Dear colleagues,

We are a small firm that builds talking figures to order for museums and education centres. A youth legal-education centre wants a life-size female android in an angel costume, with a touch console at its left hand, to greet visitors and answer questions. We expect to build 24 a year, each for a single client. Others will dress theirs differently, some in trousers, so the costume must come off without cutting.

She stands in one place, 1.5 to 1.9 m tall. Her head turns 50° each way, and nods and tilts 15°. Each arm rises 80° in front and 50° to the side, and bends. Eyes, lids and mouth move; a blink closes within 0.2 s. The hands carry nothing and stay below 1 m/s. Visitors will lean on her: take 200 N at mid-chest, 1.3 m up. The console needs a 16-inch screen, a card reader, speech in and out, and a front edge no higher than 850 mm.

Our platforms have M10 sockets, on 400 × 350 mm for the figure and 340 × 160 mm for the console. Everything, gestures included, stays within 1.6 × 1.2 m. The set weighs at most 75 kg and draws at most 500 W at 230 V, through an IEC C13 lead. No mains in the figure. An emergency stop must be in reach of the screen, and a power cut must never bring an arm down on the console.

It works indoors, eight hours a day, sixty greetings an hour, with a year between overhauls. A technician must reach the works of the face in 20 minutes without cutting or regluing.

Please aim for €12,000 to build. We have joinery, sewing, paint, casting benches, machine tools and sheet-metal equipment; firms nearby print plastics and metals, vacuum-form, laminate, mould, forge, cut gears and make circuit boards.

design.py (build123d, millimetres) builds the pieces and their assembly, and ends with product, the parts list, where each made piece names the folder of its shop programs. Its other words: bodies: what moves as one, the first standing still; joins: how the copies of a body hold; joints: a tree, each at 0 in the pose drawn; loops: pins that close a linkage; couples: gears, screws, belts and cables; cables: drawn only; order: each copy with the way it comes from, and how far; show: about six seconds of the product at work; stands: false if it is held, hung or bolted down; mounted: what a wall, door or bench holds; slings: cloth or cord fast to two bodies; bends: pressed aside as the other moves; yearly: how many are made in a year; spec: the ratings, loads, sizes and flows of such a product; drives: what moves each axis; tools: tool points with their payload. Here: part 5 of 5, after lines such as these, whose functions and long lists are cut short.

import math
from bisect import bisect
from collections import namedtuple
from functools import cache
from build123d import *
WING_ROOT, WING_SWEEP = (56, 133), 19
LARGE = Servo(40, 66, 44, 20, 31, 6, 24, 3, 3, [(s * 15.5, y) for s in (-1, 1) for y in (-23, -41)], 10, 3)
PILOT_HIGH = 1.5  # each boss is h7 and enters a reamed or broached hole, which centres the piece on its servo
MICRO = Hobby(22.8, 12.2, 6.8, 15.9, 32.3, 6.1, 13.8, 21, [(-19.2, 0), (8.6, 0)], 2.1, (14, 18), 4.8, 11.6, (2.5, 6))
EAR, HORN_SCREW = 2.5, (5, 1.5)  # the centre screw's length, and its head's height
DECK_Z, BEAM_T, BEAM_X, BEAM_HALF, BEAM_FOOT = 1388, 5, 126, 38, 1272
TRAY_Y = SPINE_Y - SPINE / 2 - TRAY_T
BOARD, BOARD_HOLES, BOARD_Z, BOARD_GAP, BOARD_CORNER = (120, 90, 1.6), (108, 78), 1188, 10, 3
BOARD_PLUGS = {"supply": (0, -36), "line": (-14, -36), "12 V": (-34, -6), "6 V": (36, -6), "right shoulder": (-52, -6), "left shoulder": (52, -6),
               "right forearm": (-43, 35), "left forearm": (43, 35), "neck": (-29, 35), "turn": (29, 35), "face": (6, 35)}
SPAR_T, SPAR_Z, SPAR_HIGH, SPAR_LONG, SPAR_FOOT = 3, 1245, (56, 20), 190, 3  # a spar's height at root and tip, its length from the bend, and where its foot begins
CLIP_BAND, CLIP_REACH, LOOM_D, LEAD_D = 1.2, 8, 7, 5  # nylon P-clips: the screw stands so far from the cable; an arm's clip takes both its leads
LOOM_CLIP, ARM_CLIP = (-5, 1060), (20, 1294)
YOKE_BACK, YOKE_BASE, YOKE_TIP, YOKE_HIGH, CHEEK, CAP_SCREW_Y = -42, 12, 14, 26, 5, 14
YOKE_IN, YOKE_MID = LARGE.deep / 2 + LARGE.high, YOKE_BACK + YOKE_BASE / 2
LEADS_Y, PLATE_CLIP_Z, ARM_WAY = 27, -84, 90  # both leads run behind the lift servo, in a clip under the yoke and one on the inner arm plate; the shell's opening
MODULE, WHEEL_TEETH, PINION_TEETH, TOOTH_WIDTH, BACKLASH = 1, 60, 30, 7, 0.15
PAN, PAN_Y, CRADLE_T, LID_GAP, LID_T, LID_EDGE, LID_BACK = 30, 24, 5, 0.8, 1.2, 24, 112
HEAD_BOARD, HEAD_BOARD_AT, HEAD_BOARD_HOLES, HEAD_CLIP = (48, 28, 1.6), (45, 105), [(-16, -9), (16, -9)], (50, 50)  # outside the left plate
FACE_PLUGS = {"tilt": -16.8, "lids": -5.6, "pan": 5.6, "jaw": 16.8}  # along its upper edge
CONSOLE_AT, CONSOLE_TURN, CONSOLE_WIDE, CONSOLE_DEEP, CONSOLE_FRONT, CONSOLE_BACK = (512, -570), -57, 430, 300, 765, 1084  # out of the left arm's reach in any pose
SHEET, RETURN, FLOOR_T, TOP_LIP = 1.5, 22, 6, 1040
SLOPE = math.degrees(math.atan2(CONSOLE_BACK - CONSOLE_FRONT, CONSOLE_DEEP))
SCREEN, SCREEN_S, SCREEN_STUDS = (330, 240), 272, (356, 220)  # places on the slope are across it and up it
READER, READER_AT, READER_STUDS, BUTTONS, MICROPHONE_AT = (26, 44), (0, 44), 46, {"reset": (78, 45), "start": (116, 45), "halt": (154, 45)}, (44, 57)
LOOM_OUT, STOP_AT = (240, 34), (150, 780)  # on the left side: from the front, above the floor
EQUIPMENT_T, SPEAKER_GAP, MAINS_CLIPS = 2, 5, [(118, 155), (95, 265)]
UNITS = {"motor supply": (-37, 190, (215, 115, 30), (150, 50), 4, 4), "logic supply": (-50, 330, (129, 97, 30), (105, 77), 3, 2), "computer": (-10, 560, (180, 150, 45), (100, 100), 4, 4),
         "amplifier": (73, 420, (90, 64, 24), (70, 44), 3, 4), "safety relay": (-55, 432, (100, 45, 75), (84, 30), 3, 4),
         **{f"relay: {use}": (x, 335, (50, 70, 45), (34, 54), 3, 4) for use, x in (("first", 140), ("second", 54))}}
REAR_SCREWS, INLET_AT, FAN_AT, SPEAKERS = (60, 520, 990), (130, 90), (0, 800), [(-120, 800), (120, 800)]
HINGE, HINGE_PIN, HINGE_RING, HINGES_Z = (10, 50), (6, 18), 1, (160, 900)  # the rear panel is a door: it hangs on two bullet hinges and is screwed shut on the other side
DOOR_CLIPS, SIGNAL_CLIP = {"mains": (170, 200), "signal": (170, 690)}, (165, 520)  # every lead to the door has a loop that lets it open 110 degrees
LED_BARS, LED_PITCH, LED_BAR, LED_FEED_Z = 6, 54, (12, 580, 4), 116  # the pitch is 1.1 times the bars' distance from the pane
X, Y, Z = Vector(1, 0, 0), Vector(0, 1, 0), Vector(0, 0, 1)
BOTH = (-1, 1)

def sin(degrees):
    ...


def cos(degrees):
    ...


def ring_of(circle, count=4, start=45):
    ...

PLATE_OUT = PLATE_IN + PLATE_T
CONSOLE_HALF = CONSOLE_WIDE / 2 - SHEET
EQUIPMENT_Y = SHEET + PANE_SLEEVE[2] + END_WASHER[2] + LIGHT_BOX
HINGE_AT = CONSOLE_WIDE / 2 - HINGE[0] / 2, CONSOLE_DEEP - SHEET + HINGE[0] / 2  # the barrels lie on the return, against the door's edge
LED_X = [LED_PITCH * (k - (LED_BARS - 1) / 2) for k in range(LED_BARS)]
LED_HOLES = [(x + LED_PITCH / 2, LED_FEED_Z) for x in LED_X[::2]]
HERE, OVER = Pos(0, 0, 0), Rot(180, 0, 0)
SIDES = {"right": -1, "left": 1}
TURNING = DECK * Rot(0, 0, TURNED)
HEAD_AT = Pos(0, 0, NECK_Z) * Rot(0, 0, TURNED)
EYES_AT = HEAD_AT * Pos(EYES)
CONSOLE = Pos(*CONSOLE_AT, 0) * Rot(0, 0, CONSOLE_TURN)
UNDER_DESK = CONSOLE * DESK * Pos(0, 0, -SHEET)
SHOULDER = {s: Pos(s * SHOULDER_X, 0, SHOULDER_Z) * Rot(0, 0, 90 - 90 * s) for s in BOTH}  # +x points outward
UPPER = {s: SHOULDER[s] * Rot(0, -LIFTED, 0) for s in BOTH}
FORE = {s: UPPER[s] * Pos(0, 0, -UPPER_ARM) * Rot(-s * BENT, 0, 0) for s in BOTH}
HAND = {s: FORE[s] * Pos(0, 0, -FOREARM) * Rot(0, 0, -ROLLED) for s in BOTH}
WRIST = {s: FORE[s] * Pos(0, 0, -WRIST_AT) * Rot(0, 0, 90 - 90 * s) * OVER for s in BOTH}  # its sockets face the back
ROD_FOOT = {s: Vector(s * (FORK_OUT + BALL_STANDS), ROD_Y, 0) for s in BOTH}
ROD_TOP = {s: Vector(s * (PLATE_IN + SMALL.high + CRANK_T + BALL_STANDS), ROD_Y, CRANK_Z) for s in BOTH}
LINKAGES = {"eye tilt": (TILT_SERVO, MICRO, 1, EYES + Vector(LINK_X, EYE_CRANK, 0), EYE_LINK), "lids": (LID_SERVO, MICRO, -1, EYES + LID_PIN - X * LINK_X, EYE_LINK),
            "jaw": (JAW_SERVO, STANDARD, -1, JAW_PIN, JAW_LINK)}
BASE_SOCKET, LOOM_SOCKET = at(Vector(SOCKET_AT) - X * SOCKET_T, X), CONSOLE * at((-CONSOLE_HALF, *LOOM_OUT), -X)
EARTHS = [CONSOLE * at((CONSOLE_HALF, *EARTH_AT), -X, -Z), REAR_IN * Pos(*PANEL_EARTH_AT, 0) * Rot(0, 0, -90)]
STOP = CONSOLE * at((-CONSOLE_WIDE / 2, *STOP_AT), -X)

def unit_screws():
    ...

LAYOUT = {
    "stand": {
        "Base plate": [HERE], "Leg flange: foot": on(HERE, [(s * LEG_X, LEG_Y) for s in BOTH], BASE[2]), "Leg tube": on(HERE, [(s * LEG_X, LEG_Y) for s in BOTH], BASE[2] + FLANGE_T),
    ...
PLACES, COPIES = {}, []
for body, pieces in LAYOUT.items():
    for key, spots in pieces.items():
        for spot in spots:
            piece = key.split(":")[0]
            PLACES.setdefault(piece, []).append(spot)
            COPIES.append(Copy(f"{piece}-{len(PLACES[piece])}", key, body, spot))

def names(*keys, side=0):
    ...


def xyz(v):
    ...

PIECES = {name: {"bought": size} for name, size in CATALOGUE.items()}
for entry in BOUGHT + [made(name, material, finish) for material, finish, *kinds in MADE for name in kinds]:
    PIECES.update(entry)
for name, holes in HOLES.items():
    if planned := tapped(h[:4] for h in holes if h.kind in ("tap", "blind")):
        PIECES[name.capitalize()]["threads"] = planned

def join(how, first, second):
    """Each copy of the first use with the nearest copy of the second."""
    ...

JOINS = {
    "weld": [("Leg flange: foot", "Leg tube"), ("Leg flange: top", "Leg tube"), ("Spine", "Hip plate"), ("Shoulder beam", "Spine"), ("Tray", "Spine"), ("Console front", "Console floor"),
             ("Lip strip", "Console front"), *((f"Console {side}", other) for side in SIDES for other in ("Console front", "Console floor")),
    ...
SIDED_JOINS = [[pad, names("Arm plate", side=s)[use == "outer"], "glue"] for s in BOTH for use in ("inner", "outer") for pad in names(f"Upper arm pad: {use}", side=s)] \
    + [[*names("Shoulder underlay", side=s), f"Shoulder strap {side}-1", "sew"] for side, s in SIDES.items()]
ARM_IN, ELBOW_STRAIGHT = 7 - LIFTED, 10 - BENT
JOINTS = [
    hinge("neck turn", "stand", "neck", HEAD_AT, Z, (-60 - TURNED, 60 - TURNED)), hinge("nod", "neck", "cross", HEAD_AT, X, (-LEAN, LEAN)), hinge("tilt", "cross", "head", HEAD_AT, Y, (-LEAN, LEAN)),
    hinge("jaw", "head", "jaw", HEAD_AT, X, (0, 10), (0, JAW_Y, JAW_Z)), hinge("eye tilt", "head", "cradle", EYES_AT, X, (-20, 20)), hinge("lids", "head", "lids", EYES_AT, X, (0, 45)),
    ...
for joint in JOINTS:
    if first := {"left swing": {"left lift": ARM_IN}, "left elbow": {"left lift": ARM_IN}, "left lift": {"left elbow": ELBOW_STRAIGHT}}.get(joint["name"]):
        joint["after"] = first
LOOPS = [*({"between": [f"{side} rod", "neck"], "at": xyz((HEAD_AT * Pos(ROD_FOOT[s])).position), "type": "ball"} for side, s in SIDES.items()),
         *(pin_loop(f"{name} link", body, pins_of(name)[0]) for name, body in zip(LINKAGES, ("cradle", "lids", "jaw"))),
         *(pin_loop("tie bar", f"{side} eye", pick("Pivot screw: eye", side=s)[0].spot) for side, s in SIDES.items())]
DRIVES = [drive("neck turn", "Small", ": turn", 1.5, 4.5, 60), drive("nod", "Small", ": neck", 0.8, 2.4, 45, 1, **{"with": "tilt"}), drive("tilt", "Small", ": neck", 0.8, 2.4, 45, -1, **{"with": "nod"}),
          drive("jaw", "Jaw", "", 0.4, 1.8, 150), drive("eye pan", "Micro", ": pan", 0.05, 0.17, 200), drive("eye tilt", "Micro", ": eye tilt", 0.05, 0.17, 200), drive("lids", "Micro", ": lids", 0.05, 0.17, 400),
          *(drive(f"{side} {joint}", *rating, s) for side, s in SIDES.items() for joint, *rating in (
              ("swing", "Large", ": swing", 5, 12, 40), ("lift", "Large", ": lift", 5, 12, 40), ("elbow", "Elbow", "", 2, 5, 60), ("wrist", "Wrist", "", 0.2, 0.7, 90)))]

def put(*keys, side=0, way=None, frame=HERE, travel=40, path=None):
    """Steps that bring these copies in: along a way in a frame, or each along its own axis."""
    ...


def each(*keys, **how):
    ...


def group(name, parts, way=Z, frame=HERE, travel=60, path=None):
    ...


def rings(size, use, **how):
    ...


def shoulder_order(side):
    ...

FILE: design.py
def arm_order(side):
    s = SIDES[side]
    upper, fore = {"side": s, "frame": UPPER[s]}, {"side": s, "frame": FORE[s]}
    servo = put("Wrist servo", "Wrist horn", side=s) + each("Wrist hub", "Cap screw M2x6: wrist horn", side=s)
    shaft = put("Wrist shaft", side=s) + rings("F688", ": near", side=s, way=Z, frame=WRIST[s], travel=60)
    # both bearings go into the housing by a sleeve on their flange, the near one with the shaft in it
    wrist = [*put("Wrist housing", side=s), *rings("F688", ": far", side=s), *group(f"{side} wrist shaft", shaft, -Z, WRIST[s], 70), *put("Shaft circlip 8", side=s),
             *group(f"{side} wrist drive", servo, -Z, WRIST[s]), *put("Cap screw M2x8", side=s)]
    parts = [*put("Large servo: lift", "Large horn: lift", side=s), *each("Arm plate", "Button screw M3x8: lift servo", "Button screw M4x12: plate clip", side=s),
             *each("Large cable clip: plate", "Lock nut M4: plate clip", path=[X * 12, Y * (60 * s)], **upper),
             *put("Elbow servo", "Elbow horn", way=-Z, travel=60, **upper), *each("Button screw M3x8: elbow servo", "Horn plate", "Cap screw M3x10: elbow horn", side=s),
             *group(f"{side} wrist", wrist, Z, WRIST[s]), *group(f"{side} idler plate", put("Idler plate", side=s) + rings("F688", ": elbow", side=s), -X, FORE[s]),
             *each("Button screw M4x12: wrist housing", "Idler screw: elbow", side=s),
             # the silicone comes out of its mould already on the core
             *group(f"{side} hand", put(f"Hand core {side}") + [{"put": names(f"Hand {side}"), "in_place": "poured"}], -Z, HAND[s]), *put("Cap screw M3x10: hand", side=s),
             *put("Upper arm pad: outer", way=X, **upper), *put("Upper arm pad: inner", way=-X, **upper), *put("Forearm pad: outer", way=X, **fore), *put("Forearm pad: inner", way=-X, **fore),
             *put("Fore sleeve back", way=s * Y, travel=90, **fore), *put("Fore sleeve front", way=-s * Y, travel=90, **fore), *put("Fur cuff", side=s, frame=HAND[s], path=[Z * -32, Vector(-12, 40 * s, -130)]),
             *each("Upper sleeve inner", "Gusset underlay", "Gusset return", "Sleeve gusset", way=-X, travel=90, **upper)]
    yoke = put("Yoke", side=s) + rings("F688", ": lift", side=s) + each("Large cable clip: yoke", "Button screw M4x10: yoke clip", side=s)
    return [*group(f"{side} yoke", yoke, X, SHOULDER[s]), *each("End washer: yoke", "Button screw M6x16", side=s, travel=60),
            *group(f"{side} arm", parts, frame=SHOULDER[s], path=[Y * (PILOT_HIGH + 0.5), X * 90]), *each("Cap screw M3x10: lift horn", "Idler screw: lift", side=s),
            *put("Shoulder cap", side=s, travel=90), *put("Cap screw M3x10: shoulder cap", side=s),
            *each("Shoulder underlay", "Shoulder return", side=s, travel=150), *put(f"Sleeve head {side}", travel=150), *put("Upper sleeve outer", way=X, travel=90, **upper)]


def wing_order(side):
    along = Vector(SIDES[side] * cos(WING_SWEEP), sin(WING_SWEEP), 0)
    return group(f"{side} wing", put(f"Wing spar: {side}") + put(f"Wing {side}", way=along, travel=SPAR_LONG), Y, travel=80)


def rod_order(side):
    s = SIDES[side]
    end = lambda use, way: put(f"Link socket: {use}", f"Link ball: {use}", side=s, way=(ROD_TOP[s] - ROD_FOOT[s]).normalized() * way, frame=HEAD_AT)
    return group(f"{side} rod", put("Neck rod", side=s) + end("foot", -1) + end("top", 1), s * X, HEAD_AT) + put("Cap screw M3x14: foot", side=s)


def head_order():
    head = {"frame": HEAD_AT}
    eyeball = lambda s: put("Eyeball", side=s) + put("Iris", side=s, way=-Y, **head) + put("Insert M2: eye", side=s)
    cradle = [*each("Eye cradle", "Insert M2: eye tilt"), *put("Micro servo: pan", "Micro spline: pan", way=Z), *each("Tapping screw: pan", "Micro horn: pan", "Micro horn screw: pan"), *put("Tie bar", way=-Z), *put("Pivot screw: pan")]
    eyes = [*each("Eye carrier", "Insert M3: carrier"), *put("Teeth: upper", way=-Z), *group("cradle", cradle), *put("Lid hub"), *put("Tilt pin", travel=60),
            *(step for side, s in SIDES.items() for step in group(f"{side} eye", eyeball(s), -Y, HEAD_AT)), *each("Eye pin", "Pivot screw: eye"),
            *group("lids", each("Eyelids", "Insert M2: lids")), *put("Tapping screw: lids")]
    return [*put("Head plate: right"), *put("Jaw servo", "Jaw spline"), *each("Button screw M3x10", "Lock nut M3: jaw servo"),
            *put("Head spacer", way=X, **head), *put("Small servo: neck", "Small horn: neck", way=X, **head), *put("Head plate: left", way=X, **head),
            *each("Button screw M4x10: head spacer", "Button screw M2.5x6: neck", "Neck crank", "Cap screw M2x6: crank"),
            *put("Micro servo: eye tilt", "Micro spline: eye tilt", "Micro servo: lids", "Micro spline: lids"),
            *each("Cap screw M2x5", "Micro horn: eye tilt", "Micro horn: lids", "Jaw horn", "Micro horn screw: eye tilt", "Micro horn screw: lids", "Jaw horn screw"),
            *put("Board standoff: head"), *put("Nut M3", path=[X * -6, Y * 70], **head), *each("Head board", "Button screw M3x6: head board"), *group("eyes", eyes, -Y, HEAD_AT, 80), *put("Button screw M3x6: carrier"),
            *group("jaw", put("Jaw") + [step for s in BOTH for step in rings("624", "", side=s, path=[X * (-8 * s), Z * 40], **head)] + each("Insert M2: jaw", "Teeth: lower"), -Z), *put("Jaw sleeve", way=-Z), *put("Cap screw M4x20"), *each("Eye link", "Jaw link"),
            *put(*(f"Pivot screw: {name}{end}" for name in LINKAGES for end in ("", " horn")))]


def console_order():
    box = {"frame": CONSOLE}
    plate = each("Equipment plate", "Grommet: light") + put(*(name.capitalize() for name in UNITS)) + each(*unit_screws(), "Cable clip: equipment", "Button screw M4x8: equipment clip", "Nut M4: equipment clip", "LED bar")
    rear = each("Rear panel", "Hinge socket", "Short stud: panel", "Earth tag: panel", "Toothed washer: panel", "Nut M4: panel", "Mains inlet", "Countersunk screw M3x10: inlet", "Lock nut M3: inlet", "Fan", travel=60)
    rear += [step for s in BOTH for step in put("Lock nut M4: fan", side=s, way=X * s, **box)]
    rear += each("Button screw M4x12: fan", "Speaker ring", "Speaker", "Cap screw M3x14: speaker", "Lock nut M3: speaker", travel=60)
    rear += each("Large cable clip: door", "Cable clip: door", "Button screw M4x10: door clip", "Lock nut M4: door clip")
    door = group("rear panel", rear, path=[Z * (HINGE_PIN[1] + 5), Y * 80], **box)
    door[-1]["turn"] = {"at": xyz((CONSOLE * Pos(*HINGE_AT, 0)).position), "axis": [0, 0, 1], "angle": -90}  # it is hung open, and swung shut
    return [*put("Console floor"), *group("console front", each("Console front", "Long stud", "Short stud: desk") + put("Lip strip", way=-Z), -Y, CONSOLE, 400),
            *group("console left", each("Console left", "Clinch nut"), -X, CONSOLE), *group("console right", each("Console right", "Short stud: earth", "Hinge pin"), X, CONSOLE),
            *(step for name in ("Touch screen", "Card reader", "Microphone") for step in put(name, path=[Vector(0, sin(SLOPE), -cos(SLOPE)) * 12, Z * -90, Y * 400], **box)),
            *each("Nut M4: desk", "Push button", "Earth tag: earth", "Toothed washer: earth", "Nut M4: earth"),
            *put("Push button nut", way=-Z, frame=UNDER_DESK), *put("Loom socket: console", way=X, **box), *put("Socket nut: console"),
            *each("Pane sleeve", "Pane frame", "Lit pane", "Foam washer", "End washer: pane", "Light box standoff", travel=320), *each("Stop collar", "Stop button", "Stop button nut", travel=60),
            *group("equipment", plate, Y, CONSOLE, 260), *put("Button screw M6x12"), *put("Hinge ring", way=Z), *door, *put("Button screw M4x6: rear")]


TURN_DRIVE = put("Small servo: turn", "Small horn: turn") + each("Turn plate", "Button screw M2.5x6: turn", "Neck pinion", "Cap screw M2x10", "Turn standoff", "Button screw M4x8: below")
# Gown and sleeves come in panel by panel; they are sewn beforehand, wrapped round and zipped
ORDER = [
    *put("Base plate"), *(step for side, s in SIDES.items() for step in group(f"{side} leg", each("Leg flange: foot", "Leg tube", "Leg flange: top", side=s))), *each("Cap screw M8x14: foot", "Grommet: leg"),
    *group("chest frame", each("Hip plate", "Spine", "Shoulder beam") + put("Tray", way=-Y)), *put("Cap screw M8x14: hip"),
    *each("Socket bracket", "Cap screw M4x10: socket"), *put("Loom socket: base", path=[X * -20, Z * 60]), *put("Socket nut: base"),
    *each("Board standoff: chest", "Controller board", "Button screw M3x6: board", "Converter 12 V", "Converter 6 V", "Button screw M4x8: converter", "Cable clip: loom", "Button screw M4x6: loom clip"),
    *shoulder_order("right"), *shoulder_order("left"),
    *each("Neck housing", "Cap screw M4x10: neck", "Cap screw M5x25"), *put("Stop sleeve", way=-Z, travel=20),
    *rings("6804", ": low", travel=80), *put("Neck spacer", travel=80), *rings("6804", ": high"), *put("Bore circlip 32"), *put("Neck shaft", travel=110),
    *put("Parallel key", path=[X * 4, Z * -40], frame=TURNING), *group("neck wheel", put("Neck wheel") + put("Stop pin", way=-Z), path=[Z * -36, Y * -100]), *each("Shaft circlip 20", "Set screw M5x6"),
    *group("turn drive", TURN_DRIVE, path=[Z * -10, Y * -80]), *put("Button screw M4x10: above"),
    *each("Neck fork", "Cap screw M3x16", "Button screw M4x10: nod"),
    *(step for s in BOTH for step in each("Buffer: nod", "Flanged bush: nod", side=s, path=[X * (-8 * s), Z * 30], frame=HEAD_AT)), *each("Neck cross", "Cross pin: nod"),
    *group("head fork", [*each("Head fork", "Button screw M4x10: tilt"), *put("Buffer: tilt", path=[Y * 8, Z * -30], frame=HEAD_AT),
                         *(step for s in BOTH for step in put("Flanged bush: tilt", side=s, path=[Y * (-8 * s), Z * -30], frame=HEAD_AT))]),
    *put("Cross pin: tilt"), *rod_order("right"), *rod_order("left"), *put("Neck shell back", way=Y, frame=HEAD_AT), *put("Neck shell front", way=-Y, frame=HEAD_AT),
    *put("Button screw M4x10: neck shell"), *put("Neck skin", travel=200), {"put": names("Neck tie"), "in_place": "tied"}, *group("nape strip", each("Nape strip", "Insert M3: nape"), travel=100),
    *put("Torso front", way=-Y, travel=150), *put("Cap screw M4x12: front shell", travel=200),
    *group("back shell", each("Torso back", "Insert M4"), Y, travel=150), *put("Cap screw M4x12: back shell", travel=90),
    *put("Loom plug: base"), *group("skirt", put("Skirt back") + put("Hoop", way=-Y, travel=400), path=[Y * 150, Z * 1600]), *put("Skirt front", way=-Y, travel=400),
    *put("Bodice front", way=-Y, travel=200), *put("Bodice back", way=Y, travel=200), *each("Shoulder strap left", "Shoulder strap right", "Collar", travel=200),
    *put("Ruffle left", "Ruffle right", way=-Y, travel=150), *each("Large bow", "Small bow"), *arm_order("right"), *arm_order("left"),
    *each("Fur trim left", "Fur trim right", way=Z - Y * 0.2, travel=300),
    *each("Wing bracket", "Button screw M4x12: bracket", way=Y, travel=80), *wing_order("right"), *wing_order("left"), *put("Button screw M4x8: wing"),
    *group("head", head_order(), travel=120), *each("Button screw M3x8: head fork", "Cap screw M3x14: top", "Small cable clip", "Button screw M4x6: face clip"),
    *put("Skull front", way=-Y, frame=HEAD_AT, travel=100), *put("Button screw M3x8: skull"), *put("Face skin", way=-Y, frame=HEAD_AT, travel=100),
    *put("Skull cap", way=Y, frame=HEAD_AT, travel=100), *each("Button screw M3x8: skull cap", "Button screw M3x6: nape", travel=30),
    *put("Eyebrow left", "Eyebrow right", "Eyelash left", "Eyelash right", way=-Y, frame=HEAD_AT), *put("Wig", travel=400),
    *put("Garland"), *each("Pink flower", "White flower"), *put("Ribbon", way=Y - X, frame=HEAD_AT), *put("Ribbon bow"), *group("console", console_order(), X, CONSOLE, 100), *put("Loom plug: console")]


def cable(d, *runs, finish="black rubber"):
    """Runs of (body, frame, corner, corner, ...); the cable rounds each corner as widely as its two legs allow, and hangs free from one body to the next.

    A corner on no body only aims the ends of such a free span.
    """
    bodies, corners = zip(*((body, (frame * Pos(p)).position) for body, frame, *spots in runs for p in spots))
    legs = [b - a for a, b in zip(corners, corners[1:])]
    ways, halves = [leg.normalized() for leg in legs], [0, *(math.radians(a.get_angle(b)) / 2 for a, b in zip(legs, legs[1:])), 0]
    radii = [min(leg.length / max(math.tan(a) + math.tan(b), 0.001), 12 * d) for leg, a, b in zip(legs, halves, halves[1:])]
    points = [(bodies[0], corners[0], ways[0])]
    for k, (before, after) in enumerate(zip(ways, ways[1:]), 1):
        reach = min(radii[k - 1:k + 1]) * math.tan(halves[k])
        middle = corners[k] + (after - before) * (reach / (2 + 2 * math.cos(halves[k])))
        for other, p, way in ((k - 1, corners[k] - before * reach, before), (k, middle, (before + after).normalized()), (k + 1, corners[k] + after * reach, after)):
            if bodies[k] and bodies[other] == bodies[k] and min((p - points[-1][1]).length, (p - corners[-1]).length) > 2:
                points.append((bodies[k], p, way))
    return {"d": d, "finish": finish, "through": [[body, xyz(p), xyz(way)] for body, p, way in [*points, (bodies[-1], corners[-1], ways[-1])]]}


def plug(name):
    """Where a cable leaves its plug on the controller board, and its first corner."""
    x, z = BOARD_PLUGS[name]
    return [(x, TRAY_Y - BOARD_GAP - v, BOARD_Z + z) for v in (12, 48)]


def shoulder_loops(side, beside):
    """One lead of the pair, from the beam's clip through a hanging loop for the swing to the yoke's clip, and through a bow for the lift to the arm plate's."""
    s, (y, z), b, high = SIDES[side], ARM_CLIP, beside * LEAD_D / 2, CLIP_BAND + LEAD_D
    x, back, under, inside = BEAM_X + BEAM_T + high, s * (LEADS_Y + b), -YOKE_HIGH / 2 - high, high - LARGE.wide / 2
    loop = [(x, y + 6, z + b), (x, y - 6, z + b), (x, -16 - b, z + b), (x + 4, -16 - b, z - 54 - b), (x + 9, LEADS_Y + b, z - 54 - b)]
    return [("stand", HERE, *((s * u, v, w) for u, v, w in loop)),
            (None, SHOULDER[s], (YOKE_MID - 30, back, under)), (f"{side} shoulder", SHOULDER[s], *((u, back, under) for u in (YOKE_BACK, YOKE_BACK + YOKE_BASE, 5))),
            (None, SHOULDER[s], (30, back, under)), (f"{side} upper arm", UPPER[s], *((u, back, PLATE_CLIP_Z + w) for u, w in ((23, 39), (23, 22), (inside, 22), (inside, 5), (inside, -5))))]


def arm_cables(side):
    """The 24 V lead ends at the lift servo; the 12 V lead runs past both shoulder servos to the elbow's, and on through a loop and behind the elbow to the wrist's."""
    s, z = SIDES[side], ARM_CLIP[1]
    chest, upper, fore = ("stand", HERE), (f"{side} upper arm", UPPER[s]), (f"{side} forearm", FORE[s])
    x, inside = s * (BEAM_X + BEAM_T + CLIP_BAND + LEAD_D), CLIP_BAND + LEAD_D - LARGE.wide / 2
    return [cable(LEAD_D, (*chest, *plug(f"{side} shoulder"), (s * 104, -3.5, 1225), (s * 104, -3.5, 1292))),
            cable(LEAD_D, (*chest, (s * 104, 3.5, 1292), (s * 104, 3.5, 1271), (s * 104, 60, 1284), (x, 60, z - LEAD_D / 2)), *shoulder_loops(side, -1),
                  (*upper, (inside, s * (LEADS_Y - LEAD_D / 2), -107), (3.5, 0, -107), (3.5, 0, -46))),
            cable(LEAD_D, (*chest, *plug(f"{side} forearm"), (s * 55, -16, 1284), (s * 70, 68, 1284), (x, 68, z + LEAD_D / 2)), *shoulder_loops(side, 1),
                  (*upper, (inside, s * (LEADS_Y + LEAD_D / 2), -118), (0, -3.5 * s, -150), (0, -3.5 * s, -180))),
            cable(4, (*upper, (0, 3.5 * s, -180), (0, 3.5 * s, -170), (8, 3.5 * s, -136), (8, 31 * s, -136), (3.5, 25 * s, -190), (3.5, 30 * s, -236)),
                  (*fore, (3.5, 32 * s, -26), (3.5, 38 * s, -50), (3.5, 38 * s, -71), (3.5, 24 * s, -71)))]


def neck_cable(name, x, *end):
    return cable(LEAD_D, ("stand", HERE, *plug(name), (2 * x, -12, 1280), (x, 0, 1320), (x, 0, 1350)), ("neck", HEAD_AT, (x, 0, -60), (x, 0, -17), (x, 27, -17)), ("head", HEAD_AT, *end))


def head_plug(across, edge, out):
    """Where a lead leaves the head board's upper or lower edge, and its first corner."""
    return [(PLATE_OUT + BOARD_GAP + HEAD_BOARD[2] + 3, HEAD_BOARD_AT[0] + across, HEAD_BOARD_AT[1] + edge * (HEAD_BOARD[1] / 2 + v)) for v in (0, out)]


def face_lead(name, *way):
    return ("head", HEAD_AT, *head_plug(FACE_PLUGS[name], 1, 10), *way)


def wire(*points, d=3, finish="black rubber"):
    return cable(d, ("stand", CONSOLE, *points), finish=finish)


def terminal(name, across):
    """Where a lead ends on a unit's terminal step, its way straight out, and a corner behind it."""
    x, z, (long, _, high), *_ = UNITS[name]
    return [(x + long / 2 - 8, EQUIPMENT_Y + EQUIPMENT_T + y, z + across) for y in (high / 2, high - 4, high + 22)]


def lead(first, a, second, b, *way, d=3):
    return wire(*terminal(first, a), *way, *terminal(second, b)[::-1], d=d)


def clipped_to(name, k):
    """A mains lead's way through its clip and on to a supply's terminal step."""
    (x, z), (u, y, w) = MAINS_CLIPS[k], terminal(name, -35)[0]
    return [*((x + v, EQUIPMENT_Y + EQUIPMENT_T + CLIP_BAND + LOOM_D / 2, z) for v in (36, 5, -5, -13)), *((u + v, y + LOOM_D / 2, w) for v in (20, 0))]


def up_the_door(beside, top):
    """From the inlet's tabs up through the door's lower clip, to the top of the lead's loop."""
    (x, z), y = DOOR_CLIPS["mains"], CONSOLE_DEEP - SHEET - CLIP_BAND - LEAD_D
    return [*rear_tabs(INLET_AT, 28, 2 * beside), *((x + beside, y, w) for w in (z - 20, z - 5, z + 5, top))]


def down_the_door(k, name, across):
    """One of three leads, from the door's upper clip in a hanging loop to the equipment plate's, and over to its unit."""
    (u, v), high = ring_of(3.6, 3, 90)[k], CLIP_BAND + LOOM_D / 2
    (x0, z0), (x1, z1), y0, y1 = DOOR_CLIPS["signal"], SIGNAL_CLIP, CONSOLE_DEEP - SHEET - high, EQUIPMENT_Y + EQUIPMENT_T + high
    foot, end = z1 - 110 - v, terminal(name, across)[::-1]
    return [*((x0 + u, y0 + v, z) for z in (z0 + 30, z0 + 5, z0 - 5, foot)), *((x1 + u, y1 - v, z) for z in (foot, z1 - 5, z1 + 5, z1 + 35)), (x1 + u - 40, y1 - v + 55, z1 + 35), *end]


def led_lead(k):
    x, s = LED_HOLES[k // 2][0], BOTH[k % 2]
    way = [(x + 2 * s, EQUIPMENT_Y + y, LED_FEED_Z) for y in (70, 8, -4, -18)] + [(LED_X[k], EQUIPMENT_Y - y, LED_FEED_Z) for y in (18, LED_BAR[2])]
    return wire(*terminal("logic supply", -24 + 4 * k), (x / 3 + 2 * s, 160, 250), *way)


def rear_tabs(spot, deep, across=0, up=0):
    return [(spot[0] + across, CONSOLE_DEEP - y, spot[1] + up) for y in (deep, deep + 46)]


# from the base's socket up the left leg and through the clip on the tray
LOOM_WAY = [(129, 100, 40), (100, 100, 40), (70, 72, 86), (70, 27, 86), (70, 5.6, 86), (70, 15, 400), (70, 15, 940),
            *((LOOM_CLIP[0], TRAY_Y - CLIP_BAND - LOOM_D / 2, LOOM_CLIP[1] + z) for z in (-50, -6, 6, 20)), (-2, -16, 1118)]

# Mains, 230 V, 500 W, 3.6 A at most: switched and fused inlet, on insulated push-on tabs, to the motor supply and on to the logic supply; its earth goes to both supplies, and to a stud each on the body and the rear panel.
# 12 V logic, 8.5 A, from the logic supply: computer 2.1 A, screen 1.3 A, amplifier 2 A, LED bars 1.5 A, fan 0.2 A, safety relay and both relay coils 0.6 A.
#   The computer reads the touch screen, card reader, microphone, the desk's start button and the safety relay's signal contact, and plays through the amplifier and both speakers.
# Stop: each of the safety relay's two channels runs through a break contact of the stop button, beside the desk, and one of the desk's halt button. The safety relay drops both power
#   relays, which lie in series in the 24 V, and closes them again only when both buttons are released, both mirror contacts show them open and the desk's reset button is pressed.
# 24 V drives, 13.9 A with every servo at its peak, from the motor supply, which limits at 14.6 A. The loom has two cores of 1.5 mm2 and two 7 A pins a pole, and the computer's RS-485 pair
#   with its signal ground; it is sheathed on the floor, and thin-wall cores in braid in the figure. On the controller board each branch has its fuse, and each voltage its own kind of plug:
#   24 V, Mini-Fit, 5 A a side: swing and lift servo, 2 x 1.8 A.
#   24 V, Mega-Fit, 7.5 A: the 12 V converter, 5.4 A in and 9.8 A out of its 10, on four cores of 1.5 mm2.
#   24 V, VH, 3 A: the 6 V converter, 1.3 A in and 4.4 A out of its 5.
#   12 V, Micro-Fit: elbow and wrist, 2.2 + 0.6 A, 4 A a side; both neck servos, 2 x 1.4 A, 4 A; turn servo, 1.4 A, 3 A.
#   6 V, Nano-Fit, 5 A: the head board, which feeds the jaw servo, 2 A, and three eye servos, 0.8 A each, with four pulse lines from the controller board.
#   The 5 mm leads have power cores of 0.5 mm2 (9 A), the leads from servo to servo beyond them 0.34 mm2 (6 A). The head unplugs at its board and at the rear neck servo.
#   Every servo holds its own driver and encoder; the bus servos hang on the board's RS-485 line. None has a brake: without power the arms sink against their gears,
#   and the head leans on the buffers of its cross.
CABLES = [
    cable(9, ("stand", LOOM_SOCKET, (0, 0, 46), (0, 0, 62)), ("stand", HERE, (530, -160, 5), (300, 62, 5), (255, 100, 40)), ("stand", BASE_SOCKET, (0, 0, 46))),

    *(cable(d, ("stand", HERE, *LOOM_WAY, *plug(name)[::-1])) for d, name in ((LOOM_D, "supply"), (3, "line"))),  # the pair and its ground leave the braid below the board
    *(cable(d, ("stand", HERE, *plug(name), (s * 40, -22, 1138), (s * 48, 22, 1129), (s * 48, 22, 1111))) for s, name, d in ((-1, "12 V", LOOM_D), (1, "6 V", LEAD_D))), *arm_cables("right"), *arm_cables("left"),
    cable(LEAD_D, ("stand", HERE, *plug("turn"), (34, -36, 1270), (56, -48.5, 1305), (56, -48.5, 1339), (35, -48.5, 1339))),
    neck_cable("neck", -2.6, (0, 47.5, 20), (0, 47.5, 37)), cable(3, ("head", HEAD_AT, (0, 40.5, 37), (0, 40.5, 27), (0, 3.5, 27), (0, 3.5, 37))),
    neck_cable("face", 2.6, (10, 36, 12), *((PLATE_OUT + CLIP_BAND + LEAD_D / 2, HEAD_CLIP[0], HEAD_CLIP[1] + z) for z in (-22, -5, 5, 12)), *head_plug(0, -1, 14)[::-1]),
    cable(3, face_lead("tilt", (12, 23, 129), (6, -4, 120), (6, -18, 120))), cable(3, face_lead("lids", (12, 35, 129), (10, 33, 100), (-6, 22, 93), (-6, 6, 93))),
    cable(3, face_lead("jaw", (20, 49, 129), (7.7, 49, 127))), cable(3, face_lead("pan", (12, 42, 129), (10, 42, 90), (4, -4, 98)), ("cradle", EYES_AT, (-1, 27, 32), (-1, 27, CRADLE_T / 2 + EAR + MICRO.down))),
    wire(*up_the_door(-1.5, 350), (172, 130, 350), (180, 95, 215), *clipped_to("motor supply", 0), d=LOOM_D),
    wire(*terminal("motor supply", -20)[:2], (62, 135, 170), (150, 120, 225), *clipped_to("logic supply", 1), d=LOOM_D),
    *(cable(3, ("stand", CONSOLE, *way), ("stand", stud, (36, 0, 1.5), (12, 0, 1.5)), finish="#5f9e32 rubber")
      for stud, way in zip(EARTHS, ([*up_the_door(3.5, 385), (200, 195, 385), (205, 195, 194)], [*rear_tabs(INLET_AT, 28, 7, 10), (95, 255, 135)]))),
    lead("motor supply", 35, "relay: first", -27, d=5), lead("relay: first", -14, "relay: second", -14, d=5),
    wire(*terminal("relay: second", -27), (70, 190, 240), (-60, 220, 90), (-160, LOOM_OUT[0], 36), (8.5 - CONSOLE_HALF, *LOOM_OUT), d=6),
    lead("logic supply", 38, "computer", -60, d=4), lead("logic supply", 26, "amplifier", -20), lead("logic supply", 14, "safety relay", -15),
    lead("safety relay", -9, "relay: second", 22, d=4), lead("safety relay", -3, "relay: first", 22, (100, 175, 410), d=4), lead("safety relay", 15, "computer", -18),
    cable(4, ("stand", CONSOLE, *terminal("safety relay", 3), (-60, 185, 700)), ("stand", STOP, (0, 0, -85), (0, 0, -46))),
    cable(4, ("stand", STOP, (6, 0, -46), (6, 0, -85)), ("stand", UNDER_DESK, (*BUTTONS["halt"], -75), (*BUTTONS["halt"], -28.5))),
    cable(3, ("stand", CONSOLE, *terminal("safety relay", 9), (60, 170, 700)), ("stand", UNDER_DESK, (*BUTTONS["reset"], -58.5), (*BUTTONS["reset"], -28.5))),
    wire(*((FAN_AT[0], CONSOLE_DEEP - SHEET - 23, FAN_AT[1] - z) for z in (39, 75)), *down_the_door(0, "logic supply", 4)), *(led_lead(k) for k in range(LED_BARS)),
    wire(*terminal("computer", -46), (20, 230, 400), (-110, 230, 110), (-175, LOOM_OUT[0], 46), (8.5 - CONSOLE_HALF, LOOM_OUT[0], LOOM_OUT[1] + 5)), lead("computer", -32, "amplifier", 20),
    *(wire(*rear_tabs(SPEAKERS[k], SHEET + SPEAKER_GAP + 34, up=-12), *down_the_door(k + 1, "amplifier", 6 * BOTH[k])) for k in (0, 1)),
    *(cable(d, ("stand", CONSOLE, *terminal("computer", across), (x, 140, 720)), ("stand", UNDER_DESK, (x, y, -depth - 30), (x, y, -depth)))
      for d, across, (x, y), depth in ((6, 60, (0, SCREEN_S - 60), 30), (3, 45, READER_AT, 18), (3, 32, MICROPHONE_AT, 2.5), (3, 18, BUTTONS["start"], 28.5)))]

product = {
    "name": "Female android exhibit robot with its console",
    "yearly": 24,
    "pieces": PIECES,
    "bodies": {body: [c.name for c in COPIES if c.body == body] for body in LAYOUT},
    "joins": [pair for how, pairs in JOINS.items() for first, second in pairs for pair in join(how, first, second)] + SIDED_JOINS,
    "joints": JOINTS,
    "loops": LOOPS,
    "couples": [{"follows": "pinion", "drive": "neck turn", "ratio": -WHEEL_TEETH / PINION_TEETH, "between": ["Neck pinion-1", "Neck wheel-1"]}],
    "bends": [["Face skin-1", "Jaw-1"]],  # the chin's two studs are snapped into the jaw, which draws the lower lip down by them
    "slings": [[cloth, f"{side} upper arm", f"{side} forearm"] for side, s in SIDES.items() for cloth in names("Upper sleeve outer", "Upper sleeve inner", "Fore sleeve front", "Fore sleeve back", side=s)]
    + [[cloth, "stand", f"{side} upper arm"] for side, s in SIDES.items()
       for cloth in names(f"Sleeve head {side}") + names("Shoulder underlay", "Shoulder return", "Sleeve gusset", "Gusset return", side=s)] + [["Neck skin-1", "neck", "head"]],
    "drives": DRIVES,
    "tools": [{"on": f"Hand {side}-1", "at": xyz((HAND[s] * Pos(0, 15, -60)).position), "payload_kg": 0} for side, s in SIDES.items()],
    "cables": CABLES,
    "order": ORDER,
    "show": [{"move": {"neck turn": -30, "eye pan": -20, "right swing": 45, "right lift": 25, "right elbow": 45, "left lift": ARM_IN}, "seconds": 1.3},
             {"move": {"lids": 45, "jaw": 8, "right wrist": 60, "nod": 8, "eye tilt": -10}, "seconds": 0.7}, {"move": {"lids": 0, "jaw": 0, "right wrist": 0, "nod": 0, "tilt": 8}, "seconds": 0.7},
             {"move": {"neck turn": 15, "eye pan": 20, "eye tilt": 10, "tilt": 0, "jaw": 8, "left swing": 25, "left elbow": 40, "left wrist": 70}, "seconds": 1.3}, {"light": True, "seconds": 0.4},
             {"move": {drive["joint"]: 0 for drive in DRIVES if drive["joint"] != "left lift"}, "seconds": 1.4}, {"move": {"left lift": 0}, "seconds": 0.4}],
    "stands": False,
    "mounted": ["Base plate-1", "Console floor-1"],
    "spec": {"grams": 66000, "volts": 230, "watts": 500},
}
